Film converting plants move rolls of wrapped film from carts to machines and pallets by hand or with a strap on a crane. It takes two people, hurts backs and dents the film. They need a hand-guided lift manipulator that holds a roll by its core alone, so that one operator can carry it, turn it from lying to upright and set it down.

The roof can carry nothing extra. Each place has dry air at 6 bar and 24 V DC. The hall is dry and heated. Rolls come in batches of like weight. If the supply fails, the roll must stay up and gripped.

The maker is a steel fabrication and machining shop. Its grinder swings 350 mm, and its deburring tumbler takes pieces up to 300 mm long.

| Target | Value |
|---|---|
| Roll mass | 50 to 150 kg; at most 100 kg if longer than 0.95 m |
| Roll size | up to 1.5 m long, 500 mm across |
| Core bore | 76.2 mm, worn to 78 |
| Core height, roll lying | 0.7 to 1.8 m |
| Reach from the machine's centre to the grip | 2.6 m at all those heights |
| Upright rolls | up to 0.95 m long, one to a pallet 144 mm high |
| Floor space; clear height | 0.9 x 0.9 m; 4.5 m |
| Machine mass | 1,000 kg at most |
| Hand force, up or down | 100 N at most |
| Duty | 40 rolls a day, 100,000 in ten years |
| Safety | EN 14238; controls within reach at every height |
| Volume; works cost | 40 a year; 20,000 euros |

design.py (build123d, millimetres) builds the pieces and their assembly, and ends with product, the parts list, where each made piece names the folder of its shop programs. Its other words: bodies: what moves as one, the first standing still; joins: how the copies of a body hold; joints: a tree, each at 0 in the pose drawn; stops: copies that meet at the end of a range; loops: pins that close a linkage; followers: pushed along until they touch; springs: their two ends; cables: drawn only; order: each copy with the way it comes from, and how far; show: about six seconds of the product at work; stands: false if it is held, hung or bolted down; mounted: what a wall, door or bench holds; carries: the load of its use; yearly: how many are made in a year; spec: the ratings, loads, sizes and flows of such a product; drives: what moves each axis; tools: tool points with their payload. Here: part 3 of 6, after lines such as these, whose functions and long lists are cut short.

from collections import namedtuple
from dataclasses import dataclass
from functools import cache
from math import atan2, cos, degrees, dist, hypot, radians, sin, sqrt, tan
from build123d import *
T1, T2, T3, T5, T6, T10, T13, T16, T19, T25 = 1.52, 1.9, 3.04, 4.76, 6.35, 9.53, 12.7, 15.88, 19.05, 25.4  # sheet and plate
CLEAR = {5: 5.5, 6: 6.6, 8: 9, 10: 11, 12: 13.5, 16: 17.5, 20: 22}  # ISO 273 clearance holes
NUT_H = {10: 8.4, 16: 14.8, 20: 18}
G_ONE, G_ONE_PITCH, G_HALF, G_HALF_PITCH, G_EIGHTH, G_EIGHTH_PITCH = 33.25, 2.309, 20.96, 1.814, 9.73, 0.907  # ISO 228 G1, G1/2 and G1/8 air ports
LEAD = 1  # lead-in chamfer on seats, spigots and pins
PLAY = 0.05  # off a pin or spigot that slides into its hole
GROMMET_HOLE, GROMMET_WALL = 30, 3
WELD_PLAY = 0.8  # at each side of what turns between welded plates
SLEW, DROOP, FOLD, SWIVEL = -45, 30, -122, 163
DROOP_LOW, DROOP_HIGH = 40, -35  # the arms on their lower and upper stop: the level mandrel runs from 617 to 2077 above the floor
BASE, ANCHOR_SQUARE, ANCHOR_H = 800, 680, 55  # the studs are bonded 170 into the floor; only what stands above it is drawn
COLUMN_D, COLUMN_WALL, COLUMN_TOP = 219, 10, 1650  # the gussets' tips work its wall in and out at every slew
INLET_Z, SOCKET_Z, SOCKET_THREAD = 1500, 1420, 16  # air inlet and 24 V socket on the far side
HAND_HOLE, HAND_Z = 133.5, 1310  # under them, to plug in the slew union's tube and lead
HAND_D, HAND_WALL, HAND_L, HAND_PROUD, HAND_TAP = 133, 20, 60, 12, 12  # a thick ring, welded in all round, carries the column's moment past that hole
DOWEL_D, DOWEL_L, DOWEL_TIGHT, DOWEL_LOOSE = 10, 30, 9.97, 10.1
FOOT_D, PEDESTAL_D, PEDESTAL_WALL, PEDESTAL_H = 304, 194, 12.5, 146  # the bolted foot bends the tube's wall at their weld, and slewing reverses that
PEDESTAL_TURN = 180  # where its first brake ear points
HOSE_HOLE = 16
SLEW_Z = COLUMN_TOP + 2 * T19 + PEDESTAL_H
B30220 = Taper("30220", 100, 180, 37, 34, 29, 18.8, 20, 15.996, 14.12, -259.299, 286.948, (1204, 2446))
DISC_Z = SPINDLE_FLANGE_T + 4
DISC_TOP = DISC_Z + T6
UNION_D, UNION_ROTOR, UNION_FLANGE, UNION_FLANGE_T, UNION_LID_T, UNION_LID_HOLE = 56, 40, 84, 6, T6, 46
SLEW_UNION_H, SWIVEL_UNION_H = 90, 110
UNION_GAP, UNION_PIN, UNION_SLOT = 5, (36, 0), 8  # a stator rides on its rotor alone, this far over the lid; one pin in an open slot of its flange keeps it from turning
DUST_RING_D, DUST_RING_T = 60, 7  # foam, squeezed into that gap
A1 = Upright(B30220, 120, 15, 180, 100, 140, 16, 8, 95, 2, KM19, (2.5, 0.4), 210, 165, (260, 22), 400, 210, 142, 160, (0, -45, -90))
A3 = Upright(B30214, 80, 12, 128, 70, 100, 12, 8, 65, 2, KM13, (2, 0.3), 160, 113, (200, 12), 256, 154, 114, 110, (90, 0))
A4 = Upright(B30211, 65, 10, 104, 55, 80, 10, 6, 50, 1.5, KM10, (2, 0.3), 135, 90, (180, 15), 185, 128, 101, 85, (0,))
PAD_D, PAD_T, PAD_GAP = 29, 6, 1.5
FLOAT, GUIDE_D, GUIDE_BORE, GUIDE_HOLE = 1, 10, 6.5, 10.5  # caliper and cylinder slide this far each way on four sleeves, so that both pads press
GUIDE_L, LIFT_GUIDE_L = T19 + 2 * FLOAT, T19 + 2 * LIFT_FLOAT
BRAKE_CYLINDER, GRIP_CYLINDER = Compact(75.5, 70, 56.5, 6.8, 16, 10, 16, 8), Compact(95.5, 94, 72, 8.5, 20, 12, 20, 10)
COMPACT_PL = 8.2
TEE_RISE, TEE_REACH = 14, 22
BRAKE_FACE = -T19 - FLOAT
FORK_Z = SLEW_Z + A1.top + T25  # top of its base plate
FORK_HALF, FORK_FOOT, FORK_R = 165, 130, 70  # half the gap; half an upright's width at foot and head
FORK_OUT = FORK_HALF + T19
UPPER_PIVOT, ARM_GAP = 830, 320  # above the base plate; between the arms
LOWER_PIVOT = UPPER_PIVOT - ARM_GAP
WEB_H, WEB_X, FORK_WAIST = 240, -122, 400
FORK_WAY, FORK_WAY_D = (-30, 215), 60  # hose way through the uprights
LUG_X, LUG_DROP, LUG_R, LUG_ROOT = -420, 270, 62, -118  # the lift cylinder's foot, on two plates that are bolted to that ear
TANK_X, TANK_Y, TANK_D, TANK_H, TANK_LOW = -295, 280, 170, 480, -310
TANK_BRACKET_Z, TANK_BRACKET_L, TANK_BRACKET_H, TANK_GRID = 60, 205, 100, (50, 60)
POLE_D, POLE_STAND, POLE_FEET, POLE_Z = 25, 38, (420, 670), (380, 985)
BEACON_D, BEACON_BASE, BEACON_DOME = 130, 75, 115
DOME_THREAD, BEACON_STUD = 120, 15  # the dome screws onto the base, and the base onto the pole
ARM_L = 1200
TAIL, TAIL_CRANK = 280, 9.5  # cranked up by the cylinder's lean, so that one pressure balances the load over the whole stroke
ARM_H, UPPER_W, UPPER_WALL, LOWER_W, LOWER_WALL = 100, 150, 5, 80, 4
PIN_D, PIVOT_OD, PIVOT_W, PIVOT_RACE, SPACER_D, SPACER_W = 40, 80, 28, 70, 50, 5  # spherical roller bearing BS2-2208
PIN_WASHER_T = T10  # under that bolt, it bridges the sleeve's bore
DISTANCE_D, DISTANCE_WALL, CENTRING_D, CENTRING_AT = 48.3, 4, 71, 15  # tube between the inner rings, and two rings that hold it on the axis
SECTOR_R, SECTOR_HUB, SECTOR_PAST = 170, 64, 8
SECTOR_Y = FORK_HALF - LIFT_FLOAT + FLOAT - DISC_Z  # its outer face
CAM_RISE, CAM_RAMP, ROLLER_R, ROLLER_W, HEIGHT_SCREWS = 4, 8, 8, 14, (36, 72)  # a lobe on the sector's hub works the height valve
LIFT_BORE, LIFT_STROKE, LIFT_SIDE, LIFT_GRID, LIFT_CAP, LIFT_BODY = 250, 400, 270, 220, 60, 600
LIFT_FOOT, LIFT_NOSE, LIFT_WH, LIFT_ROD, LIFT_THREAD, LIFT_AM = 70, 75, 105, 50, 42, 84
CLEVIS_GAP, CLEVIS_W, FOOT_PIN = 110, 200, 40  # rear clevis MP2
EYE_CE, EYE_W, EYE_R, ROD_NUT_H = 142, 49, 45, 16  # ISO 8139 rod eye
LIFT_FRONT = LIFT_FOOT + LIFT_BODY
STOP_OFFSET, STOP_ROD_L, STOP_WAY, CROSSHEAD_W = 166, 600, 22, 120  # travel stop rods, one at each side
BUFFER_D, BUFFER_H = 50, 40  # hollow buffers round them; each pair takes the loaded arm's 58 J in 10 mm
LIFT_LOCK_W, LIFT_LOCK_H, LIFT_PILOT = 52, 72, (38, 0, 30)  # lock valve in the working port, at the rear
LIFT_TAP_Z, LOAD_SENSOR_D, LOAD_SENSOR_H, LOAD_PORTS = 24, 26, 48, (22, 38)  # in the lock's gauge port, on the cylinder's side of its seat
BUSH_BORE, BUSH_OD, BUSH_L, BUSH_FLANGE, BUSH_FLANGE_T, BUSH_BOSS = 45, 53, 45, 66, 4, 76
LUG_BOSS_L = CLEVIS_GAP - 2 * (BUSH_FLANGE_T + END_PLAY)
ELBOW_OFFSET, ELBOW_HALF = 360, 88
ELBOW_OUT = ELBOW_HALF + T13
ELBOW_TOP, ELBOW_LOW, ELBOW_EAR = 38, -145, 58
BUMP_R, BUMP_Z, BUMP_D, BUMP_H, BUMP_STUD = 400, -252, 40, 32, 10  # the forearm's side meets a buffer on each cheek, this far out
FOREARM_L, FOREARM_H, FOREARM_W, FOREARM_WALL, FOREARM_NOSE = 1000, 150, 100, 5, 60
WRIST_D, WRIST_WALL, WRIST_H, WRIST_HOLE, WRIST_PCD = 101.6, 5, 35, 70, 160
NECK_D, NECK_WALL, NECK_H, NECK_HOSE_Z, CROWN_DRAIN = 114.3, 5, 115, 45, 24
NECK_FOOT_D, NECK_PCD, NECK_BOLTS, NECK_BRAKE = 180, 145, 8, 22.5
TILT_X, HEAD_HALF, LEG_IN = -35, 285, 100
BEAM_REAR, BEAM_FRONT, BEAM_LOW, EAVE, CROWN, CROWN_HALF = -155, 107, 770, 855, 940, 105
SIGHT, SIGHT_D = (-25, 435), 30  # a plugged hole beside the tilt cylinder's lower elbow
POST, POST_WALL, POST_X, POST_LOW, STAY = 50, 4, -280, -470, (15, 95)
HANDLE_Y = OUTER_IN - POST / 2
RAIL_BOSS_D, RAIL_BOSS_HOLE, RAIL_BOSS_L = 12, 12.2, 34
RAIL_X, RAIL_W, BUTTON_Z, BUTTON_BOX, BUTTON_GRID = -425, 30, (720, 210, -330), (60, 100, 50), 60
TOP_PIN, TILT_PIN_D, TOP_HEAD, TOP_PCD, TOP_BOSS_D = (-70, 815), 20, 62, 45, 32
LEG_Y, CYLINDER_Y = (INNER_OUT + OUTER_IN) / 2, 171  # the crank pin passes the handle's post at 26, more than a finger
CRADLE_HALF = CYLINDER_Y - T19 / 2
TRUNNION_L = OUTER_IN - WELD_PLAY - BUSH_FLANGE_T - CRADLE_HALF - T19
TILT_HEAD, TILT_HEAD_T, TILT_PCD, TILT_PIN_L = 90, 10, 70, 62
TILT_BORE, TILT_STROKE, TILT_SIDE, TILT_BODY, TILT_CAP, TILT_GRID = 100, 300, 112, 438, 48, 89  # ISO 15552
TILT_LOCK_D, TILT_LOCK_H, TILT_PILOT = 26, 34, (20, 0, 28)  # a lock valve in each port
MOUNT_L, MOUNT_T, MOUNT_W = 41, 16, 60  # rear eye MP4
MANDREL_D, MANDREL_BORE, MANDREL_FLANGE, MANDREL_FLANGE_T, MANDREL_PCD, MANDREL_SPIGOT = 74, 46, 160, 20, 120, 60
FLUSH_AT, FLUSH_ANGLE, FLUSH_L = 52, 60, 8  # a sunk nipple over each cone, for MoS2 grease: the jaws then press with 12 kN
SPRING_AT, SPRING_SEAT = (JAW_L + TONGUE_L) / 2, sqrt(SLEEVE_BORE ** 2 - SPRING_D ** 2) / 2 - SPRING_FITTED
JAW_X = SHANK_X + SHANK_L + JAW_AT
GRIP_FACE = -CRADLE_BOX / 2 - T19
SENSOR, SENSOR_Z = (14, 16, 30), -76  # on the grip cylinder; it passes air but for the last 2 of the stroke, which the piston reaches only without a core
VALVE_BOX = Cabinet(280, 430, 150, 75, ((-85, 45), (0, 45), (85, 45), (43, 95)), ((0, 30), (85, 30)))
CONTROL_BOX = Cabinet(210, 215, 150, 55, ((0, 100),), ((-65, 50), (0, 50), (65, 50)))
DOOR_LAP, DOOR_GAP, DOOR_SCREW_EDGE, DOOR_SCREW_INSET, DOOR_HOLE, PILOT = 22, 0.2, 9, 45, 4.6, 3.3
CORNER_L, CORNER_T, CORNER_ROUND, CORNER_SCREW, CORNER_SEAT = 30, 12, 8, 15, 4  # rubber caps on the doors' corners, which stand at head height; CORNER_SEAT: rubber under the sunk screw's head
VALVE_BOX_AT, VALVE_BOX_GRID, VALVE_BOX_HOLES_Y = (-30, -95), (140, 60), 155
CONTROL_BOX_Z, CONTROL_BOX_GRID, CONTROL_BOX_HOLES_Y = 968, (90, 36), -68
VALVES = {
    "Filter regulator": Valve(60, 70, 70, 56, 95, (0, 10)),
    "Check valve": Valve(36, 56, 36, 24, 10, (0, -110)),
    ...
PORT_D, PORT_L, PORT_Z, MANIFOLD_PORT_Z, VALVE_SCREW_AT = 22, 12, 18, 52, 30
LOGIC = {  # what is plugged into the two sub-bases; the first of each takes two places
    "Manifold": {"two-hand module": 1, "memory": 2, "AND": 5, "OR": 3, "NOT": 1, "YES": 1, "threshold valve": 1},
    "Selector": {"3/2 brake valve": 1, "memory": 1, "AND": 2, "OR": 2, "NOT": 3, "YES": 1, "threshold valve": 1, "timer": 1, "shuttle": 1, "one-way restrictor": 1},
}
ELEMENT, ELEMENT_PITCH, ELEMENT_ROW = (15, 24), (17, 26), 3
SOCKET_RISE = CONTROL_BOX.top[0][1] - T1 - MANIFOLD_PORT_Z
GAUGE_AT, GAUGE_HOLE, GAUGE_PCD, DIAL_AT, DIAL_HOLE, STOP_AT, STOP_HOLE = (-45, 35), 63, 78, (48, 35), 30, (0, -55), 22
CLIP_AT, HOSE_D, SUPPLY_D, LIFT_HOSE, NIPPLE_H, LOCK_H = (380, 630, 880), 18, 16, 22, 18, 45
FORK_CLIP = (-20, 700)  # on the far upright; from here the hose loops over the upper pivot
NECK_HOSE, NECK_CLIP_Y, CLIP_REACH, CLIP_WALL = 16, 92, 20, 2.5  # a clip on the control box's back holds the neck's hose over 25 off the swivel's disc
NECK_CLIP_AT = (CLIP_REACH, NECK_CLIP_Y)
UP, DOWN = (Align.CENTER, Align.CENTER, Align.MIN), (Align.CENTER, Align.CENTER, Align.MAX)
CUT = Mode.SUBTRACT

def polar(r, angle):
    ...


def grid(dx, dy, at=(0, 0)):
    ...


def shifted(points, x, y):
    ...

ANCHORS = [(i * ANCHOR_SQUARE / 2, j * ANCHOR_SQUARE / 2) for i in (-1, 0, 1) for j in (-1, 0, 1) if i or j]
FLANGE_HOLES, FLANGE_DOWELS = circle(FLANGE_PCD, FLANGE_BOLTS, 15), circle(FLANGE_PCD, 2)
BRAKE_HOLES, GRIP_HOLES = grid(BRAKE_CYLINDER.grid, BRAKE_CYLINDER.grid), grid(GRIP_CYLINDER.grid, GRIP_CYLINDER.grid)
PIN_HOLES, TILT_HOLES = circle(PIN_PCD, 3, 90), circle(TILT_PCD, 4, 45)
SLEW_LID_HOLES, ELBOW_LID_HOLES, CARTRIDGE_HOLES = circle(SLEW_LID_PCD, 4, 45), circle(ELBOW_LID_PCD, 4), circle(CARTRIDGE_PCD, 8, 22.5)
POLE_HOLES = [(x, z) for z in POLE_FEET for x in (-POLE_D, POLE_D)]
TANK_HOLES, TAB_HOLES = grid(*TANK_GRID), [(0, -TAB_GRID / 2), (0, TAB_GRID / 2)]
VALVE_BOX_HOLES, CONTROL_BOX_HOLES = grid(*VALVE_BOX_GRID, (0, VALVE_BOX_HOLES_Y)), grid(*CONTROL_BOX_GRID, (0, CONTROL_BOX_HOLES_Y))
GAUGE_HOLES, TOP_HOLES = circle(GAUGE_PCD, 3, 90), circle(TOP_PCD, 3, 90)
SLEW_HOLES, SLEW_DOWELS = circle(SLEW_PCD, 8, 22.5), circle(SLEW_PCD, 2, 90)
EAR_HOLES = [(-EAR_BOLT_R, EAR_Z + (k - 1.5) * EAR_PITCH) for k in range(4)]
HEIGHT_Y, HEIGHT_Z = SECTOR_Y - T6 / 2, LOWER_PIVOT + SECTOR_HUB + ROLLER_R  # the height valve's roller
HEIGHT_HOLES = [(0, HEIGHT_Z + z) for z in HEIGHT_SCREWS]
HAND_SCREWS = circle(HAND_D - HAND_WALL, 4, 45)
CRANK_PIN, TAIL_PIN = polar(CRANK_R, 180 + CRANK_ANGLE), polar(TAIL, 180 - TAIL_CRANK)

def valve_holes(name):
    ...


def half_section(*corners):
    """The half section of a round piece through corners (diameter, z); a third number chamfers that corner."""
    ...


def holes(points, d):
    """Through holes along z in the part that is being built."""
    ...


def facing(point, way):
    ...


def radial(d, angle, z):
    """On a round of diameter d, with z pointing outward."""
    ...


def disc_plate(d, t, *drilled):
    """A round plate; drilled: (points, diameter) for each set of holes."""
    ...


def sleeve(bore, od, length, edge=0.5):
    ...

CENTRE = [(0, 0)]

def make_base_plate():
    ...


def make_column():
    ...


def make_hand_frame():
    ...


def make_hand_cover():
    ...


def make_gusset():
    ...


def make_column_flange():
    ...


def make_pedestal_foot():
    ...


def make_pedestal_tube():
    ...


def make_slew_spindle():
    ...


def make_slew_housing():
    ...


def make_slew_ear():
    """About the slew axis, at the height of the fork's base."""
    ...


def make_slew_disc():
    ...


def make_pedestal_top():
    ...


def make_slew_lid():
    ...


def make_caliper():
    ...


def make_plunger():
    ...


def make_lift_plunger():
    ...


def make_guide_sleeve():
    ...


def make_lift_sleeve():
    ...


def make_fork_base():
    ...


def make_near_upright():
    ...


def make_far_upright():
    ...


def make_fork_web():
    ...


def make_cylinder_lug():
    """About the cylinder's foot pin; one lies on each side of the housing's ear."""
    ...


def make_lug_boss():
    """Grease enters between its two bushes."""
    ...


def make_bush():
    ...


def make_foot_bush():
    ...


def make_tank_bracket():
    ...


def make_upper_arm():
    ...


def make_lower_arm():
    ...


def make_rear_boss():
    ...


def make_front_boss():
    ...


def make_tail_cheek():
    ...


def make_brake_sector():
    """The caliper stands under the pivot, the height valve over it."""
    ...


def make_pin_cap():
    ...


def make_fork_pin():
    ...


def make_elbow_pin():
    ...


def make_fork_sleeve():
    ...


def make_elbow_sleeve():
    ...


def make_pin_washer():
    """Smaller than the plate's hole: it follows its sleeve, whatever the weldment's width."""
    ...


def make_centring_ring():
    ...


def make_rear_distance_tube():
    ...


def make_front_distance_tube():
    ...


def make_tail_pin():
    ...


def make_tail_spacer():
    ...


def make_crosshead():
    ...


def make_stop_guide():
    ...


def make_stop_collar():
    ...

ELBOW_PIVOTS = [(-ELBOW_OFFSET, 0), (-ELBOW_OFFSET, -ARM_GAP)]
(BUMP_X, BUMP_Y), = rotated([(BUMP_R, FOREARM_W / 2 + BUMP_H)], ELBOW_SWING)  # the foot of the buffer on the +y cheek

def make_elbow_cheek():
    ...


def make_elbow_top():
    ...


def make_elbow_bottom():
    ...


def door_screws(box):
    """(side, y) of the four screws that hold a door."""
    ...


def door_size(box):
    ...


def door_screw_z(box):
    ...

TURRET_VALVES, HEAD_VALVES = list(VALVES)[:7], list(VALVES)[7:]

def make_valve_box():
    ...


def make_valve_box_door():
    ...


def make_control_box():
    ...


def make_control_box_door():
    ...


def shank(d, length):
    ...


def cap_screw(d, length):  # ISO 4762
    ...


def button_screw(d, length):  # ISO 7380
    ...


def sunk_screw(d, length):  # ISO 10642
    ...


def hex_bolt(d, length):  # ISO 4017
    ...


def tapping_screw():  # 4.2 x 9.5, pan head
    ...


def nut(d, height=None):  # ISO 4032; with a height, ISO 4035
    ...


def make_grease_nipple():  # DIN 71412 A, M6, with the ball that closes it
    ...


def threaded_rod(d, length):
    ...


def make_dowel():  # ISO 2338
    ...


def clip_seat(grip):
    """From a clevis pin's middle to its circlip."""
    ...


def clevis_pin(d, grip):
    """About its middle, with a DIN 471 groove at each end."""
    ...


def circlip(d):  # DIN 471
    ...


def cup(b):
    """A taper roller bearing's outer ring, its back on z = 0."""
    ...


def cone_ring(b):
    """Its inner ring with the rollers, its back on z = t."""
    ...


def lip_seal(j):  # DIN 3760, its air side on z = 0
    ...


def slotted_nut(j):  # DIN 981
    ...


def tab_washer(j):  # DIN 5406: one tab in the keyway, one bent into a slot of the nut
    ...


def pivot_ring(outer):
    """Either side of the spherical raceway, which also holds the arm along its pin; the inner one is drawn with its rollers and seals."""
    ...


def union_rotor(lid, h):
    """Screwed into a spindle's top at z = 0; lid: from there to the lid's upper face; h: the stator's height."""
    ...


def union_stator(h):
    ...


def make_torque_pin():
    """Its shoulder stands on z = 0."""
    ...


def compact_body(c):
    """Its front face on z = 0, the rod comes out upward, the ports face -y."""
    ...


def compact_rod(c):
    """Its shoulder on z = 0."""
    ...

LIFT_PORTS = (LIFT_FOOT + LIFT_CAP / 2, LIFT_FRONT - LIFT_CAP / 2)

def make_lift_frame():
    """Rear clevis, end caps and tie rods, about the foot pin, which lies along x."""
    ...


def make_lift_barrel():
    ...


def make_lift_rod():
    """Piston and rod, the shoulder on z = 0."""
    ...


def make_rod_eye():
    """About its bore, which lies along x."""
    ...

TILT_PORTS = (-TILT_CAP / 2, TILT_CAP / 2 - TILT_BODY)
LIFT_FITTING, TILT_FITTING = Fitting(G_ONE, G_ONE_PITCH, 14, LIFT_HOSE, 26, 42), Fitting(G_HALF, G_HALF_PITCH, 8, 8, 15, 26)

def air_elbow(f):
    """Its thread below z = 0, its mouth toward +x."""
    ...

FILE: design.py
def make_tilt_lock():
    """Its thread below z = 0; the tube's mouth, and the pilot's over it, toward +x."""
    f = TILT_FITTING
    with BuildPart() as lock:
        revolve(half_section((0, -f.stud), (f.thread, -f.stud, 1), (f.thread, 0), (TILT_LOCK_D, 0), (TILT_LOCK_D, TILT_LOCK_H, 1), (0, TILT_LOCK_H)), Axis.Z)
        with Locations(facing((f.reach, 0, f.rise), (1, 0, 0))):
            Cylinder(7.5, f.reach, align=DOWN)
            Cylinder(f.tube / 2, 12, align=DOWN, mode=CUT)
        with Locations(facing(TILT_PILOT, (1, 0, 0))):
            Cylinder(4.5, TILT_PILOT[0], align=DOWN)
    return lock.part


def make_air_tee():
    """Its thread below z = 0, its mouths toward +x and -x."""
    with BuildPart() as tee:
        revolve(half_section((0, -6), (G_EIGHTH, -6, 1), (G_EIGHTH, 0), (14, 0), (14, 6), (10, 6), (10, TEE_RISE), (0, TEE_RISE)), Axis.Z)
        with Locations(facing((0, 0, TEE_RISE), (1, 0, 0))):
            Cylinder(6, 2 * TEE_REACH)
    return tee.part


def make_lift_lock():
    """Its stud below z = 0, the hose's port on top, its pilot toward +x, its gauge port toward +y."""
    with BuildPart() as lock:
        revolve(half_section((0, -LIFT_FITTING.stud), (G_ONE, -LIFT_FITTING.stud, 1), (G_ONE, 0), (41, 0), (41, 8), (0, 8)), Axis.Z)
        with BuildSketch(Plane.XY.offset(8)):
            RectangleRounded(LIFT_LOCK_W, LIFT_LOCK_W, 6)
        extrude(amount=LIFT_LOCK_H - 8)
        with Locations(facing(LIFT_PILOT, (1, 0, 0))):
            Cylinder(7, LIFT_PILOT[0], align=DOWN)
        with Locations((0, 0, LIFT_LOCK_H)):
            Cylinder(G_ONE / 2, 18, align=DOWN, mode=CUT)
        with Locations(facing((0, LIFT_LOCK_W / 2, LIFT_TAP_Z), (0, 1, 0))):
            Cylinder(G_EIGHTH / 2, 7.5, align=DOWN, mode=CUT)
    return lock.part


def make_load_sensor():
    """Its stud below z = 0, its setting screw on top, its two push-in ports toward +x."""
    with BuildPart() as sensor:
        revolve(half_section((0, -6), (G_EIGHTH, -6, 1), (G_EIGHTH, 0), (LOAD_SENSOR_D, 0), (LOAD_SENSOR_D, LOAD_SENSOR_H, 2), (10, LOAD_SENSOR_H), (10, LOAD_SENSOR_H + 10, 1), (0, LOAD_SENSOR_H + 10)), Axis.Z)
        with Locations(*[facing((0, 0, z), (1, 0, 0)) for z in LOAD_PORTS]):
            Cylinder(4.5, LOAD_SENSOR_D / 2 + 1, align=UP)
    return sensor.part


def make_elbow_buffer():
    with BuildPart() as buffer:
        revolve(half_section(*shank(8, BUMP_STUD), (BUMP_D, 0), (BUMP_D, BUMP_H, 3), (0, BUMP_H)), Axis.Z)
    return buffer.part


HEIGHT_BACK = FORK_HALF - HEIGHT_Y


def make_height_valve():
    """About its roller's axis, which lies along y; two screws hold its +y face."""
    with BuildPart() as body:
        with Locations((0, HEIGHT_BACK, 24)):
            Box(30, 40, 60, align=(Align.CENTER, Align.MAX, Align.MIN))
        Cylinder(5.1, 54, align=UP, mode=CUT)
        with Locations(*[facing((0, HEIGHT_BACK, z), (0, 1, 0)) for z in HEIGHT_SCREWS]):
            Cylinder(2.5, 14, align=DOWN, mode=CUT)
    return body.part


def make_height_roller():
    with BuildPart() as roller:
        Cylinder(ROLLER_R, ROLLER_W, rotation=(90, 0, 0))
        Box(10, ROLLER_W + 6, 14, align=UP)
        Cylinder(5, 46, align=UP)
    return roller.part


def screwed_plug(thread, inward, d, height, bore=0):
    """Inlet, socket or silencer: a thread below z = 0 and a round body above."""
    with BuildPart() as plug:
        revolve(half_section((bore, -inward), (thread, -inward, 1), (thread, 0), (d, 0), (d, 8), (0.8 * d, 8), (0.8 * d, height, 1), (bore, height)), Axis.Z)
    return plug.part


def make_reservoir():
    """About the middle of its foot, which faces -y."""
    r, stand, middle = TANK_D / 2, TANK_Y - FORK_OUT, TANK_LOW + TANK_H / 2 - TANK_BRACKET_Z
    with BuildPart() as tank:
        with Locations((0, stand, middle)):
            Cylinder(r, TANK_H)
        fillet(tank.edges().filter_by(GeomType.CIRCLE), 45)
        Box(TANK_GRID[0] + 24, 30, TANK_GRID[1] + 24, align=(Align.CENTER, Align.MIN, Align.CENTER))
        with Locations(*[facing((x, 0, z), (0, -1, 0)) for x, z in TANK_HOLES]):
            Cylinder(4, 12, align=DOWN, mode=CUT)
        with Locations((0, stand, middle - TANK_H / 2)):
            Cylinder(20, PORT_L, align=DOWN)
    return tank.part


@cache
def valve(name):
    """A block on two M5 screws from behind, with a bonnet and a push-in port above and below."""
    v = VALVES[name]
    with BuildPart() as block:
        with BuildSketch():
            RectangleRounded(v.w, v.h, 4)
        extrude(amount=v.d)
        with Locations((0, 0, v.d)):
            Cylinder(v.dome / 2, v.reach, align=UP)
        chamfer(block.edges().group_by(Axis.Z)[-1], 3)
        with Locations(facing((0, 0, PORT_Z), (0, 1, 0))):
            Cylinder(PORT_D / 2, v.h + 2 * PORT_L)
        with Locations(*shifted(valve_holes(name), -v.at[0], -v.at[1])):
            Cylinder(2.5, 10, align=UP, mode=CUT)
    return block.part


def sub_base(name, port_z):
    """On two M5 screws from behind, with a port above and below, and its logic elements plugged into its front."""
    v, (w, h), (dx, dy), count = VALVES[name], ELEMENT, ELEMENT_PITCH, sum(LOGIC[name].values()) + 1
    places = [((k % ELEMENT_ROW - 1) * dx, (k // ELEMENT_ROW - 2) * dy) for k in range(count)]
    with BuildPart() as block:
        with BuildSketch():
            RectangleRounded(v.w, v.h, 4)
        extrude(amount=v.d)
        with BuildSketch(Plane.XY.offset(v.d)):
            with Locations((-dx / 2, places[0][1])):
                Rectangle(w + dx, h)
            with Locations(*places[2:]):
                Rectangle(w, h)
        extrude(amount=v.reach)
        with Locations(facing((0, 0, port_z), (0, 1, 0))):
            Cylinder(PORT_D / 2, v.h + 2 * PORT_L)
        with Locations(*shifted(valve_holes(name), -v.at[0], -v.at[1])):
            Cylinder(2.5, 10, align=UP, mode=CUT)
    return block.part


def make_manifold():
    """A block on its upper port brings the multi-tube's socket under the box's grommet."""
    with BuildPart() as block:
        add(sub_base("Manifold", MANIFOLD_PORT_Z))
        with BuildSketch(Plane.XZ.offset(-VALVES["Manifold"].h / 2)):
            with Locations((0, MANIFOLD_PORT_Z)):
                SlotCenterPoint((0, SOCKET_RISE / 2), (0, SOCKET_RISE), PORT_D + 2)
        extrude(amount=-PORT_L)
    return block.part


def make_throttle():
    """Behind a panel whose back is z = 0; its ports face -z."""
    with BuildPart() as block:
        Box(26, 44, 28, align=DOWN)
        revolve(half_section((0, 0), (12, 0), (12, 15), (7, 15), (7, 21, 1), (0, 21)), Axis.Z)
    return block.part


def make_load_regulator():
    """Behind a panel whose back is z = 0, with its knob in front."""
    with BuildPart() as block:
        Box(50, 50, 60, align=DOWN)
        revolve(half_section((0, 0), (DIAL_HOLE, 0), (DIAL_HOLE, 10), (27, 10), (27, 38, 3), (0, 38)), Axis.Z)
    return block.part


def make_stop_button():
    """Behind a panel whose back is z = 0, with the stem for its mushroom head in front."""
    with BuildPart() as button:
        Box(30, 42, 45, align=DOWN)
        revolve(half_section((0, 0), (STOP_HOLE, 0), (STOP_HOLE, 10), (18, 10), (18, 24), (0, 24)), Axis.Z)
    return button.part


def make_stop_head():
    with BuildPart() as head:
        revolve(half_section((STOP_HOLE, 0), (30, 0), (30, 14), (40, 18), (40, 30, 4), (0, 30), (0, 24 - T1), (STOP_HOLE, 24 - T1)), Axis.Z)
    return head.part


def make_gauge():
    """Its bezel lies on the panel at z = 0."""
    with BuildPart() as gauge:
        revolve(half_section((0, -45), (13, -45), (13, -26), (GAUGE_HOLE - 1, -26, 2), (GAUGE_HOLE - 1, 0), (GAUGE_PCD + 12, 0), (GAUGE_PCD + 12, 2),
                             (66, 2), (66, 7, 2), (58, 7), (58, 3), (0, 3)), Axis.Z)
        holes(GAUGE_HOLES, DOOR_HOLE)
    return gauge.part


def make_button_box():
    """On its rail at z = 0; two selectors, sprung to their middle, face the operator, toward -x."""
    w, h, d = BUTTON_BOX
    with BuildPart() as box:
        with BuildSketch():
            RectangleRounded(w, h, 6)
        extrude(amount=d)
        with Locations(*[facing((-w / 2, k * h / 4, d / 2), (-1, 0, 0)) for k in (-1, 1)]):
            Cylinder(14.5, 7, align=UP)
        with Locations(*[(-w / 2, k * h / 4, d / 2) for k in (-1, 1)]):
            Box(18, 24, 7, align=(Align.MAX, Align.CENTER, Align.CENTER))
        with Locations((0, -BUTTON_GRID / 2), (0, BUTTON_GRID / 2)):
            Cylinder(2.5, 12, align=UP, mode=CUT)
    return box.part


def make_stop_box():
    """A button box with an emergency stop in its lid."""
    with BuildPart() as box:
        add(make_button_box())
        with Locations((0, 0, BUTTON_BOX[2])):
            Cylinder(STOP_HOLE / 2, 10 - T1, align=UP)
            Cylinder(9, 24 - T1, align=UP)
    return box.part


def make_beacon_pole():
    """Beside the face y = 0, on two feet."""
    with BuildPart() as pole:
        with Locations((0, -POLE_STAND, POLE_Z[0])):
            Cylinder(POLE_D / 2, POLE_Z[1] + BEACON_STUD - POLE_Z[0], align=UP)
        with Locations(*[(0, 0, z) for z in POLE_FEET]):
            Box(2 * POLE_D + 18, 6, 24, align=(Align.CENTER, Align.MAX, Align.CENTER))
            Box(POLE_D + 6, POLE_STAND + 16, 24, align=(Align.CENTER, Align.MAX, Align.CENTER))
        with Locations((0, -POLE_STAND, POLE_Z[0])):
            Cylinder(POLE_D / 2 - 2, POLE_Z[1] + BEACON_STUD - POLE_Z[0], align=UP, mode=CUT)
        with Locations(*[facing((x, 0, z), (0, 1, 0)) for x, z in POLE_HOLES]):
            Cylinder(CLEAR[6] / 2, 6, align=DOWN, mode=CUT)
    return pole.part


def make_beacon_base():
    with BuildPart() as base:
        revolve(half_section((0, BEACON_STUD), (POLE_D, BEACON_STUD), (POLE_D, 0), (60, 0), (BEACON_D - 10, BEACON_BASE / 2), (BEACON_D - 4, BEACON_BASE),
                             (DOME_THREAD, BEACON_BASE), (DOME_THREAD, BEACON_BASE + BEACON_STUD, LEAD), (0, BEACON_BASE + BEACON_STUD)), Axis.Z)
    return base.part


def make_beacon_dome():
    with BuildPart() as dome:
        Cylinder(BEACON_D / 2, BEACON_DOME, align=UP)
        fillet(dome.edges().group_by(Axis.Z)[-1], 45)
        Cylinder(DOME_THREAD / 2, BEACON_DOME / 2, align=UP, mode=CUT)
    return dome.part


@cache
def grommet(wall, hole=GROMMET_HOLE):
    """Its lip lies on z = 0; a barb snaps behind the wall."""
    lip, barb, bore = hole + 6, hole + 2, hole - 2 * GROMMET_WALL
    with BuildPart() as ring:
        revolve(half_section((bore, 2.5), (lip, 2.5, 1), (lip, 0), (hole, 0), (hole, -wall), (barb, -wall), (hole - 1, -wall - 3), (bore, -wall - 3)), Axis.Z)
    return ring.part


def curved_grommet(tube, wall, hole):
    """As it lies in a tube's wall, on the -x side."""
    bore = tube - 2 * wall
    with BuildPart() as ring:
        for d, outer, inner in ((hole + 6, tube + 5, tube), (hole, tube, bore), (hole + 2, bore, bore - 5)):
            with BuildPart():
                with BuildSketch(Plane.YZ):
                    Circle(d / 2)
                    Circle(hole / 2 - GROMMET_WALL, mode=CUT)
                extrude(amount=-tube)
                Cylinder(outer / 2, tube, mode=Mode.INTERSECT)
                Cylinder(inner / 2, tube, mode=CUT)
    return ring.part


def hose_clip(d, hole):
    """Screwed on at the origin; the hose runs along x."""
    r = d / 2 + CLIP_WALL
    with BuildPart() as clip:
        with BuildSketch(Plane.YZ):
            with Locations((CLIP_REACH, r)):
                Circle(r)
            with Locations((-7.5, 0)):
                Rectangle(CLIP_REACH + 7.5, 2, align=Align.MIN)
            with Locations((CLIP_REACH, r)):
                Circle(d / 2 + 0.3, mode=CUT)
        extrude(amount=7.5, both=True)
        holes(CENTRE, hole)
    return clip.part

def make_corner_cap():
    """Over a door's corner at the origin, with z pointing out of the door."""
    size, inward = CORNER_L + CORNER_T, (Align.MAX, Align.MAX, Align.MAX)
    with BuildPart() as cap:
        with Locations((CORNER_T, CORNER_T, CORNER_T)):
            Box(size, size, size, align=inward)
        fillet(cap.edges(), CORNER_ROUND)
        with Locations((DOOR_GAP, DOOR_GAP, 0)):
            Box(2 * size, 2 * size, 2 * size, align=inward, mode=CUT)
        with Locations((-CORNER_SCREW, -CORNER_SCREW, CORNER_SEAT)):
            Cylinder(5, CORNER_T, align=UP, mode=CUT)
            Cylinder(DOOR_HOLE / 2, CORNER_T, align=DOWN, mode=CUT)
    return cap.part


def make_sight_plug():
    """Its head lies on z = 0; a barb snaps behind the plate."""
    with BuildPart() as plug:
        revolve(half_section((0, 5), (SIGHT_D + 6, 5, 3), (SIGHT_D + 6, 0), (SIGHT_D, 0), (SIGHT_D, -T13), (SIGHT_D + 2, -T13), (SIGHT_D - 1, -T13 - 3),
                             (SIGHT_D - 6, -T13 - 3), (SIGHT_D - 6, 0), (0, 0)), Axis.Z)
    return plug.part


def make_post_plug():
    with BuildPart() as plug:
        for side, height in ((POST, -4), (POST - 2 * POST_WALL, 14)):
            with BuildSketch():
                RectangleRounded(side, side, 2 * POST_WALL - (POST - side) / 2)
            extrude(amount=height)
    return plug.part


# ================================================================ where things stand
def side(y):
    """For a plate drawn in x and height: its thickness runs from y toward -y."""
    return Pos(0, y, 0) * Rot(90, 0, 0)


def outward(k, y):
    """At y on side k (-1 or 1), with z pointing away from the middle."""
    return Pos(0, k * y, 0) * Rot(-90 * k, 0, 0)


def front(x):
    """For a plate drawn in y and height: its thickness runs from x toward +x."""
    return Location(Plane.YZ.offset(x))


def height(z):
    return Pos(0, 0, z)


def turned(angle):
    return Rot(0, 0, angle)


def strut(start, end, y=0.0):
    """Along a cylinder from start to end, both (x, height); its pins lie along its own x."""
    return Location(Plane((start[0], y, start[1]), x_dir=(0, 1, 0), z_dir=(end[0] - start[0], 0, end[1] - start[1])))


def tail_point(droop):
    return shifted([polar(TAIL, 180 - TAIL_CRANK - droop)], 0, UPPER_PIVOT)[0]


BOTH, FLIP, ACROSS, WORLD = (-1, 1), Rot(180, 0, 0), Rot(0, 90, 0), Location()
COLUMN = height(T19) * turned(-90)
SLEW_SPINDLE, SLEW_HOUSING = height(SLEW_Z) * turned(PEDESTAL_TURN), height(SLEW_Z) * turned(SLEW)
PEDESTAL = SLEW_SPINDLE * height(-T19 - PEDESTAL_H) * turned(45)
FORK = height(FORK_Z) * turned(SLEW)
FOOT = FORK * Pos(LUG_X, 0, -LUG_DROP)
UPPER, LOWER = (FORK * height(z) * Rot(0, DROOP, 0) for z in (UPPER_PIVOT, LOWER_PIVOT))
TAIL_END = UPPER * Pos(TAIL_PIN[0], 0, TAIL_PIN[1])
LIFT = FORK * strut((LUG_X, -LUG_DROP), tail_point(DROOP))
LIFT_L = dist((LUG_X, -LUG_DROP), tail_point(DROOP))
LIFT_OUT, LIFT_IN = (abs(dist((LUG_X, -LUG_DROP), tail_point(droop)) - LIFT_L) for droop in (DROOP_LOW, DROOP_HIGH))  # the rod's way to each stop
SHOULDER = LIFT_L - EYE_CE - ROD_NUT_H - T25
BUFFERS = (LIFT_FRONT - BUFFER_H, LIFT_FRONT + T16)
COLLARS = (BUFFERS[0] - LIFT_OUT - T13, BUFFERS[1] + BUFFER_H + LIFT_IN)
STOP_NUTS = (COLLARS[0] - NUT_H[16], COLLARS[1] + T13, SHOULDER - NUT_H[16], SHOULDER + T25)
HEIGHT = FORK * Pos(0, HEIGHT_Y, HEIGHT_Z)
ELBOW = FORK * Pos(ARM_L * cos(radians(DROOP)) + ELBOW_OFFSET, 0, UPPER_PIVOT - ARM_L * sin(radians(DROOP)))
PIVOTS = [(FORK * height(UPPER_PIVOT), FORK_HALF), (FORK * height(LOWER_PIVOT), FORK_HALF), *[(ELBOW * Pos(x, 0, z), ELBOW_HALF) for x, z in ELBOW_PIVOTS]]
ELBOW_HOUSING = ELBOW * height(ELBOW_TOP + A3.rim[1] - A3.top)
BUMPS = [ELBOW * Pos(BUMP_X, 0, BUMP_Z) * outward(k, ELBOW_OUT) for k in BOTH]
ELBOW_SPINDLE = ELBOW_HOUSING * turned(FOLD + 180)
FOREARM = ELBOW_HOUSING * turned(FOLD) * height(-T19 - FOREARM_H / 2)
WRIST = FOREARM * Pos(FOREARM_L, 0, -FOREARM_H / 2 - WRIST_H)
SWIVEL_HOUSING = WRIST * height(-T13 - UNION_LID_T - A4.top)
SWIVEL_SPINDLE = SWIVEL_HOUSING * turned(SWIVEL + NECK_BRAKE)
NECK = SWIVEL_HOUSING * turned(SWIVEL) * height(-T19 - NECK_H)
HEAD = NECK * height(-T13 - CROWN)
CRADLE = HEAD * Pos(TILT_X, 0, 0)
MANDREL = CRADLE * front(0) * turned(90)
GRIP = CRADLE * front(GRIP_FACE) * turned(180)
JAWS = [MANDREL * turned(120 * k) * height(JAW_X) for k in range(3)]
SPRINGS = [at * facing((SPRING_SEAT, 0, k * SPRING_AT), (1, 0, 0)) for at in JAWS for k in BOTH]
CRANK_END = (TILT_X + CRANK_PIN[0], CRANK_PIN[1])
TILTS, TILT_L = [HEAD * strut(TOP_PIN, CRANK_END, k * CYLINDER_Y) for k in BOTH], dist(TOP_PIN, CRANK_END)
TILT_FRONT = MOUNT_L + TILT_BODY
UPRIGHTS = [(A1, SLEW_SPINDLE, SLEW_HOUSING), (A3, ELBOW_SPINDLE, ELBOW_HOUSING), (A4, SWIVEL_SPINDLE, SWIVEL_HOUSING)]
EARS = [[spindle_at * turned(angle) * Pos(j.pad_r, 0, 0) for angle in j.brakes] for j, spindle_at, _ in UPRIGHTS]
LIFT_BRAKE = FORK * Location(Plane((0, SECTOR_Y + DISC_Z, LOWER_PIVOT - SECTOR_R), x_dir=(0, 0, -1), z_dir=(0, -1, 0)))
BRAKES = [*[ears[0] for ears in EARS], *[at for ears in EARS for at in ears[1:]], LIFT_BRAKE]
BRAKE_FACES = [*[at * height(BRAKE_FACE) for at in BRAKES[:-1]], LIFT_BRAKE * height(FLOAT - LIFT_GUIDE_L)]
BRAKE_CYLINDERS = [at * turned(angle) for at, angle in zip(BRAKE_FACES, (90, 0, 0, 90, 90, 90, 0))]  # 90: its ports face outward
BRAKE_RODS = [at * height(BRAKE_CYLINDER.wh) for at in BRAKE_FACES]
UNION_LIDS = [FORK * height(UNION_LID_T), WRIST * height(-T13)]
STATORS = [at * height(UNION_GAP) for at in UNION_LIDS]
VALVE_PANEL = FORK * Location(Plane((VALVE_BOX_AT[0], FORK_OUT, VALVE_BOX_AT[1]), x_dir=(-1, 0, 0), z_dir=(0, 1, 0)))
CONTROL_PANEL = HEAD * Location(Plane((BEAM_REAR, 0, CONTROL_BOX_Z), x_dir=(0, -1, 0), z_dir=(-1, 0, 0)))
CABINETS = [(VALVE_PANEL, VALVE_BOX), (CONTROL_PANEL, CONTROL_BOX)]
DOORS = [at * height(box.d - DOOR_LAP + box.lid) * Rot(0, 180, 0) for at, box in CABINETS]
CORNERS = [at * Pos(i * door_size(box)[0] / 2, j * door_size(box)[1] / 2, box.d - DOOR_LAP + box.lid) * turned(angle)
           for at, box in CABINETS for i, j, angle in ((1, 1, 0), (-1, 1, 90), (-1, -1, 180), (1, -1, 270))]
GAUGE, DIAL, STOP = DOORS[1] * Pos(*GAUGE_AT) * Rot(0, 180, 0), DOORS[1] * Pos(*DIAL_AT, T1) * FLIP, DOORS[1] * Pos(*STOP_AT, T1) * FLIP
POLE = FORK * Pos(0, -FORK_OUT, 0)
RAIL_Y = HANDLE_Y - RAIL_BOSS_L / 2
SILENCER, LIFT_LOCK = (LIFT * height(z) * outward(1, LIFT_SIDE / 2) for z in LIFT_PORTS)
LIFT_ELBOW, LOAD_SENSOR = LIFT_LOCK * height(LIFT_LOCK_H), LIFT_LOCK * height(LIFT_TAP_Z) * outward(1, LIFT_LOCK_W / 2)
TILT_LOCKS = [at * Location(Plane((0, TILT_SIDE / 2, TILT_FRONT + z), x_dir=(0, 0, -1), z_dir=(0, 1, 0))) for at in TILTS for z in TILT_PORTS]
GRIP_PORT, RELEASE_PORT = (GRIP * facing((0, -GRIP_CYLINDER.side / 2, z), (0, -1, 0)) for z in (-COMPACT_PL, COMPACT_PL - GRIP_CYLINDER.length))
BRAKE_PORTS = [at * height(-COMPACT_PL) * side(-BRAKE_CYLINDER.side / 2) for at in BRAKE_CYLINDERS]
NIPPLES, TEES = [*BRAKE_PORTS[:3], RELEASE_PORT], BRAKE_PORTS[3:]
ROLL_SENSOR = GRIP * Pos(GRIP_CYLINDER.side / 2, 0, SENSOR_Z)
GREASE = [*[at * radial(od, 0, j.grease_z) for (j, _, at), od in zip(UPRIGHTS, (A1.od, A3.od - 2 * PLAY, A4.od))],
          FOOT * radial(BUSH_BOSS, 180, 0), *[CRADLE * outward(k, HEAD_HALF + TILT_HEAD_T) for k in BOTH]]
FLUSH = [MANDREL * radial(MANDREL_D - 2, FLUSH_ANGLE, JAW_X + k * FLUSH_AT) for k in BOTH]
HAND = COLUMN * radial(COLUMN_D + 2 * HAND_PROUD, 180, HAND_Z)
TOP_PINS = [HEAD * Location(Plane((TOP_PIN[0], k * HEAD_HALF, TOP_PIN[1]), x_dir=(-k, 0, 0), z_dir=(0, k, 0))) for k in BOTH]
CAPS = [*[at * side(-y) for (at, _), y in zip(PIVOTS, (FORK_OUT, FORK_OUT, ELBOW_OUT, ELBOW_OUT))], TAIL_END * side(-UPPER_W / 2 - T13)]
WASHERS = [at * outward(1, y) for (at, _), y in zip(PIVOTS, (FORK_OUT, FORK_OUT, ELBOW_OUT, ELBOW_OUT))]
CLIPS = [*[UPPER * Pos(x, 0, 0) * outward(1, UPPER_W / 2) for x in CLIP_AT], FORK * Pos(FORK_CLIP[0], 0, FORK_CLIP[1]) * outward(1, FORK_OUT) * turned(90)]
NECK_CLIP = CONTROL_PANEL * Pos(*NECK_CLIP_AT) * FLIP * turned(90)
STATIONS = [[HEAD * Pos(RAIL_X, 0, z) * outward(k, RAIL_Y) for z in BUTTON_Z] for k in BOTH]


def valve_place(name):
    return (VALVE_PANEL if name in TURRET_VALVES else CONTROL_PANEL) * Pos(*VALVES[name].at, T1)


def on(frame, points, z=0.0, flip=False):
    """Places for screws at points of a face; flip turns the shank upward."""
    return [frame * Pos(x, y, z) * (FLIP if flip else WORLD) for x, y in points]


def times(places, piece):
    return [place * piece for place in places]


def seats(j, at):
    return [at * height(j.low) * FLIP, at * height(j.high)]


def clips(frame, d, grip):
    return times([frame * turn * height(clip_seat(grip)) for turn in (WORLD, FLIP)], circlip(d))


def sideways(frame, points, y, out=1):
    """Screws at (x, height) on both sides, their heads at +-y; out = -1 turns the heads toward the middle."""
    return [frame * facing((x, k * y, z), (0, k * out, 0)) for k in BOTH for x, z in points]


if __name__ == "__main__":
    assembly = Compound(children=[
        WORLD * make_base_plate(),  # Base plate-1
        *times(on(WORLD, ANCHORS, ANCHOR_H), threaded_rod(20, ANCHOR_H)),  # Anchor stud
        *times(on(WORLD, ANCHORS, T19), disc_plate(37, 3, (CENTRE, 21))),  # Anchor washer
        *times(on(WORLD, ANCHORS, T19 + 3), nut(20)),  # Anchor nut
        COLUMN * make_column(),  # Column-1
        *times([turned(45 + 90 * k) * Pos(COLUMN_D / 2, 0, T19) * side(T10 / 2) for k in range(4)], make_gusset()),  # Gusset
        height(COLUMN_TOP - T19) * make_column_flange(),  # Column flange-1
        COLUMN * facing((-COLUMN_D / 2, 0, INLET_Z), (-1, 0, 0)) * screwed_plug(G_HALF, 14, 38, 70, SUPPLY_D + 0.2),  # Air inlet-1
        COLUMN * facing((-COLUMN_D / 2, 0, SOCKET_Z), (-1, 0, 0)) * screwed_plug(SOCKET_THREAD, 12, 20, 18),  # Supply socket-1
        HAND * height(-HAND_L) * make_hand_frame(),  # Hand frame-1
        HAND * make_hand_cover(),  # Hand cover-1
        *times(on(HAND, HAND_SCREWS, T2), button_screw(6, 12)),  # Hand cover screw
        *times(on(WORLD, FLANGE_DOWELS, COLUMN_TOP - DOWEL_L / 2) + on(FORK, SLEW_DOWELS, -T25 - DOWEL_L / 2), make_dowel()),  # Dowel
        height(COLUMN_TOP) * make_pedestal_foot(),  # Pedestal foot-1
        PEDESTAL * make_pedestal_tube(),  # Pedestal tube-1
        PEDESTAL * height(PEDESTAL_H / 2) * curved_grommet(PEDESTAL_D, PEDESTAL_WALL, HOSE_HOLE),  # Pedestal grommet-1
        SLEW_SPINDLE * height(-T19) * make_pedestal_top(),  # Pedestal top-1
        *times(on(WORLD, FLANGE_HOLES, COLUMN_TOP + T19), hex_bolt(16, 35)),  # Flange bolt

        SLEW_SPINDLE * make_slew_spindle(),  # Slew spindle-1
        *times(on(SLEW_SPINDLE, A1.bolts, -T19, True), cap_screw(16, 40)),  # Slew spindle screw
        *times(seats(A1, SLEW_SPINDLE), cone_ring(B30220)),  # Slew bearing cone
        *times(seats(A1, SLEW_HOUSING), cup(B30220)),  # Slew bearing cup
        SLEW_SPINDLE * height(A1.tab_z) * tab_washer(A1),  # Slew tab washer-1
        SLEW_SPINDLE * height(A1.nut_z) * slotted_nut(A1),  # Slew nut-1
        SLEW_HOUSING * height(DISC_TOP) * make_slew_housing(),  # Slew housing-1
        FORK * side(T25 / 2) * make_slew_ear(),  # Slew ear-1
        *times(on(FORK, SLEW_HOLES, -T25 - A1.rim[1], True), cap_screw(12, 45)),  # Slew flange screw
        *times(GREASE, make_grease_nipple()),  # Grease nipple
        SLEW_HOUSING * height(DISC_TOP) * lip_seal(A1),  # Slew seal-1
        SLEW_HOUSING * height(DISC_Z) * make_slew_disc(),  # Slew disc-1
        *times([p for j, _, at in UPRIGHTS for p in on(at, j.disc_bolts, DISC_Z, True)], sunk_screw(6, 16)),  # Disc screw
        FORK * make_slew_lid(),  # Slew lid-1
        *times(on(FORK, SLEW_LID_HOLES, UNION_LID_T) + on(ELBOW_HOUSING, ELBOW_LID_HOLES, A3.top + T5), cap_screw(6, 16)),  # Lid screw
        SLEW_SPINDLE * height(A1.tip) * union_rotor(A1.top - A1.tip + T25 + UNION_LID_T, SLEW_UNION_H),  # Slew union rotor-1
        STATORS[0] * union_stator(SLEW_UNION_H),  # Slew union stator-1
        *times([at * Pos(*UNION_PIN) for at in UNION_LIDS], make_torque_pin()),  # Torque pin
        *times(UNION_LIDS, disc_plate(DUST_RING_D, DUST_RING_T, (CENTRE, UNION_LID_HOLE))),  # Dust ring

        *times([at * height(FLOAT) for at in BRAKES], make_caliper()),  # Caliper
        *times([at * height(z) for z in (DISC_TOP, DISC_Z - PAD_GAP - PAD_T) for at in BRAKES], disc_plate(PAD_D, PAD_T)),  # Brake pad
        *times([p for at in BRAKE_FACES[:-1] for p in on(at, BRAKE_HOLES)], make_guide_sleeve()),  # Guide sleeve
        *times(on(BRAKE_FACES[-1], BRAKE_HOLES), make_lift_sleeve()),  # Lift sleeve
        *times(BRAKE_RODS[:-1], make_plunger()),  # Plunger
        BRAKE_RODS[-1] * make_lift_plunger(),  # Lift plunger-1
        *times(BRAKE_CYLINDERS, compact_body(BRAKE_CYLINDER)),  # Brake cylinder
        *times(BRAKE_RODS, compact_rod(BRAKE_CYLINDER)),  # Brake rod
        *times([p for at in BRAKE_FACES[:-1] for p in on(at, BRAKE_HOLES, -BRAKE_CYLINDER.length, True)], cap_screw(6, 100)),  # Brake screw
        *times(on(BRAKE_FACES[-1], BRAKE_HOLES, -BRAKE_CYLINDER.length, True), cap_screw(6, 110)),  # Lift brake screw
        *times(NIPPLES, screwed_plug(G_EIGHTH, 6, 15, NIPPLE_H, 6)),  # Air nipple
        *times(TEES, make_air_tee()),  # Air tee

        FORK * height(-T25) * make_fork_base(),  # Fork base-1
        FORK * side(-FORK_HALF) * make_near_upright(),  # Near upright-1
        FORK * side(FORK_OUT) * make_far_upright(),  # Far upright-1
        *times(sideways(FORK, [FORK_WAY], FORK_OUT), grommet(T19, FORK_WAY_D)),  # Fork grommet
        FORK * front(WEB_X) * Pos(0, WEB_H / 2) * make_fork_web(),  # Fork web-1
        *times([FOOT * side(y) for y in (-T25 / 2, T25 / 2 + T13)], make_cylinder_lug()),  # Cylinder lug
        *times(on(FORK * side(-T25 / 2 - T13), EAR_HOLES), hex_bolt(16, 70)),  # Lug bolt
        *times(on(FORK * side(T25 / 2 + T13), EAR_HOLES, 0, True), nut(16)),  # Lug nut
        FOOT * side(LUG_BOSS_L / 2) * make_lug_boss(),  # Lug boss-1
        *times([FOOT * outward(k, LUG_BOSS_L / 2) for k in BOTH], make_foot_bush()),  # Foot bush
        *times([CRADLE * outward(k, CRADLE_HALF + T19 + TRUNNION_L) for k in BOTH], make_bush()),  # Bush
        FORK * Pos(-FORK_FOOT - TANK_BRACKET_L / 2, 0, TANK_BRACKET_Z) * side(FORK_OUT) * make_tank_bracket(),  # Tank bracket-1
        FORK * Pos(TANK_X, FORK_OUT, TANK_BRACKET_Z) * make_reservoir(),  # Reservoir-1
        *times(on(FORK * Pos(TANK_X, 0, TANK_BRACKET_Z) * side(FORK_OUT - T10), TANK_HOLES), cap_screw(8, 20)),  # Tank screw
        POLE * make_beacon_pole(),  # Beacon pole-1
        POLE * Pos(0, -POLE_STAND, POLE_Z[1]) * make_beacon_base(),  # Beacon base-1
        POLE * Pos(0, -POLE_STAND, POLE_Z[1] + BEACON_BASE) * make_beacon_dome(),  # Beacon dome-1
        *times(on(POLE * side(-6), POLE_HOLES), cap_screw(6, 16)),  # Pole screw
        HEIGHT * make_height_valve(),  # Height valve-1
        HEIGHT * make_height_roller(),  # Height roller-1
        *times(on(FORK * side(FORK_OUT), HEIGHT_HOLES, 0, True), button_screw(5, 30)),  # Height screw

        VALVE_PANEL * make_valve_box(),  # Valve box-1
        DOORS[0] * make_valve_box_door(),  # Valve box door-1
        CONTROL_PANEL * make_control_box(),  # Control box-1
        DOORS[1] * make_control_box_door(),  # Control box door-1
        *times(on(VALVE_PANEL, VALVE_BOX_HOLES, T1), button_screw(8, 12)),  # Valve box screw
        *times(on(CONTROL_PANEL, CONTROL_BOX_HOLES, T1), button_screw(6, 8)),  # Control box screw
        *times([at * facing((k * door_size(box)[0] / 2, y, door_screw_z(box)), (k, 0, 0)) for at, box in CABINETS for k, y in door_screws(box)] + on(GAUGE, GAUGE_HOLES, 2), tapping_screw()),  # Door screw
        *times(CORNERS, make_corner_cap()),  # Corner cap
        *times([at * Pos(-CORNER_SCREW, -CORNER_SCREW, CORNER_SEAT) for at in CORNERS], tapping_screw()),  # Corner screw
        *times([at * facing((x, k * box.h / 2, z), (0, k, 0)) for at, box in CABINETS for k, ways in ((1, box.top), (-1, box.bottom)) for x, z in ways], grommet(T1)),  # Box grommet
        valve_place("Filter regulator") * valve("Filter regulator"),  # Filter regulator-1
        valve_place("Check valve") * valve("Check valve"),  # Check valve-1
        valve_place("Relay") * valve("Relay"),  # Relay-1
        valve_place("Pressure switch") * valve("Pressure switch"),  # Pressure switch-1
        valve_place("Selector") * sub_base("Selector", PORT_Z),  # Selector-1
        valve_place("Empty regulator") * valve("Empty regulator"),  # Empty regulator-1
        valve_place("Bleed valve") * valve("Bleed valve"),  # Bleed valve-1
        valve_place("Tilt valve") * valve("Tilt valve"),  # Tilt valve-1
        valve_place("Manifold") * make_manifold(),  # Manifold-1
        valve_place("Grip valve") * valve("Grip valve"),  # Grip valve-1
        *times([p for at, names in ((VALVE_PANEL, TURRET_VALVES), (CONTROL_PANEL, HEAD_VALVES)) for name in names for p in on(at, valve_holes(name), 0, True)], button_screw(5, 10)),  # Valve screw
        NECK_CLIP * hose_clip(NECK_HOSE, DOOR_HOLE),  # Neck clip-1
        NECK_CLIP * height(2) * tapping_screw(),  # Neck clip screw-1
        GAUGE * make_gauge(),  # Gauge-1
        DIAL * make_load_regulator(),  # Load regulator-1
        DIAL * height(T1) * nut(DIAL_HOLE, 6),  # Panel nut-1
        STOP * make_stop_button(),  # Stop button-1
        STOP * height(T1) * make_stop_head(),  # Stop button head-1

        UPPER * make_upper_arm(),  # Upper arm-1
        LOWER * make_lower_arm(),  # Lower arm-1
        *times([at * side(0) for at in (UPPER, LOWER)], make_rear_boss()),  # Rear boss
        *times([at * Pos(ARM_L, 0, 0) * side(0) for at in (UPPER, LOWER)], make_front_boss()),  # Front boss
        *times([UPPER * side(y) for y in (-UPPER_W / 2, UPPER_W / 2 + T13)], make_tail_cheek()),  # Tail cheek
        LOWER * side(SECTOR_Y) * make_brake_sector(),  # Brake sector-1
        *times([at * outward(k, gap - SPACER_W - PIVOT_W) for at, gap in PIVOTS for k in BOTH], pivot_ring(outer=True)),  # Pivot outer ring
        *times([at * outward(k, gap - SPACER_W - PIVOT_W) for at, gap in PIVOTS for k in BOTH], pivot_ring(outer=False)),  # Pivot inner ring
        *times([at * outward(k, gap - SPACER_W) for at, gap in PIVOTS[:2] for k in BOTH], make_fork_sleeve()),  # Fork sleeve
        *times([at * outward(k, gap - SPACER_W) for at, gap in PIVOTS[2:] for k in BOTH], make_elbow_sleeve()),  # Elbow sleeve
        *times([at * outward(k, gap - SPACER_W - PIVOT_W - CENTRING_AT) for at, gap in PIVOTS for k in BOTH], make_centring_ring()),  # Centring ring
        *times([at * side(gap - SPACER_W - PIVOT_W) for at, gap in PIVOTS[:2]], make_rear_distance_tube()),  # Rear distance tube
        *times([at * side(gap - SPACER_W - PIVOT_W) for at, gap in PIVOTS[2:]], make_front_distance_tube()),  # Front distance tube
        *times(CAPS[:2], make_fork_pin()),  # Fork pin
        *times(CAPS[2:4], make_elbow_pin()),  # Elbow pin
        CAPS[4] * make_tail_pin(),  # Tail pin-1
        *times(CAPS, make_pin_cap()),  # Pin cap
        *times(WASHERS, make_pin_washer()),  # Pin washer
        *times([at * height(T10) for at in CAPS] + [at * height(PIN_WASHER_T) for at in WASHERS], hex_bolt(12, 25)),  # Pin bolt
        *times([p for at in CAPS for p in on(at, PIN_HOLES, T10)], cap_screw(8, 20)),  # Pin screw
        *times(CLIPS, hose_clip(HOSE_D, CLEAR[5])),  # Hose clip
        *times([at * height(2) for at in CLIPS], button_screw(5, 8)),  # Clip screw

        LIFT * make_lift_frame(),  # Lift cylinder caps-1
        LIFT * height(LIFT_FOOT + LIFT_CAP) * make_lift_barrel(),  # Lift cylinder barrel-1
        LIFT * height(SHOULDER) * make_lift_rod(),  # Lift cylinder rod-1
        LIFT * height(SHOULDER) * make_crosshead(),  # Crosshead-1
        LIFT * height(SHOULDER + T25) * nut(LIFT_THREAD, ROD_NUT_H),  # Rod nut-1
        LIFT * height(LIFT_L) * make_rod_eye(),  # Rod eye-1
        *times([LIFT * height(LIFT_FRONT) * turned(angle) for angle in (180, 0)], make_stop_guide()),  # Stop guide
        *times(on(LIFT, grid(LIFT_GRID, LIFT_GRID), LIFT_FRONT + T16), hex_bolt(20, 40)),  # Guide bolt
        *times([LIFT * Pos(k * STOP_OFFSET, 0, z) for z in BUFFERS for k in BOTH], sleeve(STOP_WAY, BUFFER_D, BUFFER_H)),  # Lift buffer
        *times([LIFT * Pos(k * STOP_OFFSET, 0, STOP_NUTS[-1] + 20) for k in BOTH], threaded_rod(16, STOP_ROD_L)),  # Stop rod
        *times([LIFT * Pos(k * STOP_OFFSET, 0, z) for z in COLLARS for k in BOTH], make_stop_collar()),  # Stop collar
        *times([LIFT * Pos(k * STOP_OFFSET, 0, z) for z in STOP_NUTS for k in BOTH], nut(16)),  # Stop nut
        SILENCER * screwed_plug(G_ONE, 14, 41, 60),  # Silencer-1
        LIFT_LOCK * make_lift_lock(),  # Lift lock-1
        LIFT_ELBOW * air_elbow(LIFT_FITTING),  # Lift elbow-1
        LOAD_SENSOR * make_load_sensor(),  # Load sensor-1

        LIFT * ACROSS * clevis_pin(FOOT_PIN, CLEVIS_W),  # Foot pin-1
        *clips(LIFT * ACROSS, FOOT_PIN, CLEVIS_W),  # Foot circlip
        *times([TAIL_END * outward(k, EYE_W / 2 + WELD_PLAY) for k in BOTH], make_tail_spacer()),  # Tail spacer

        *times([ELBOW * side(y) for y in (-ELBOW_HALF, ELBOW_OUT)], make_elbow_cheek()),  # Elbow cheek
        ELBOW * height(ELBOW_TOP - T13) * make_elbow_top(),  # Elbow top-1
        ELBOW * height(ELBOW_LOW) * make_elbow_bottom(),  # Elbow bottom-1
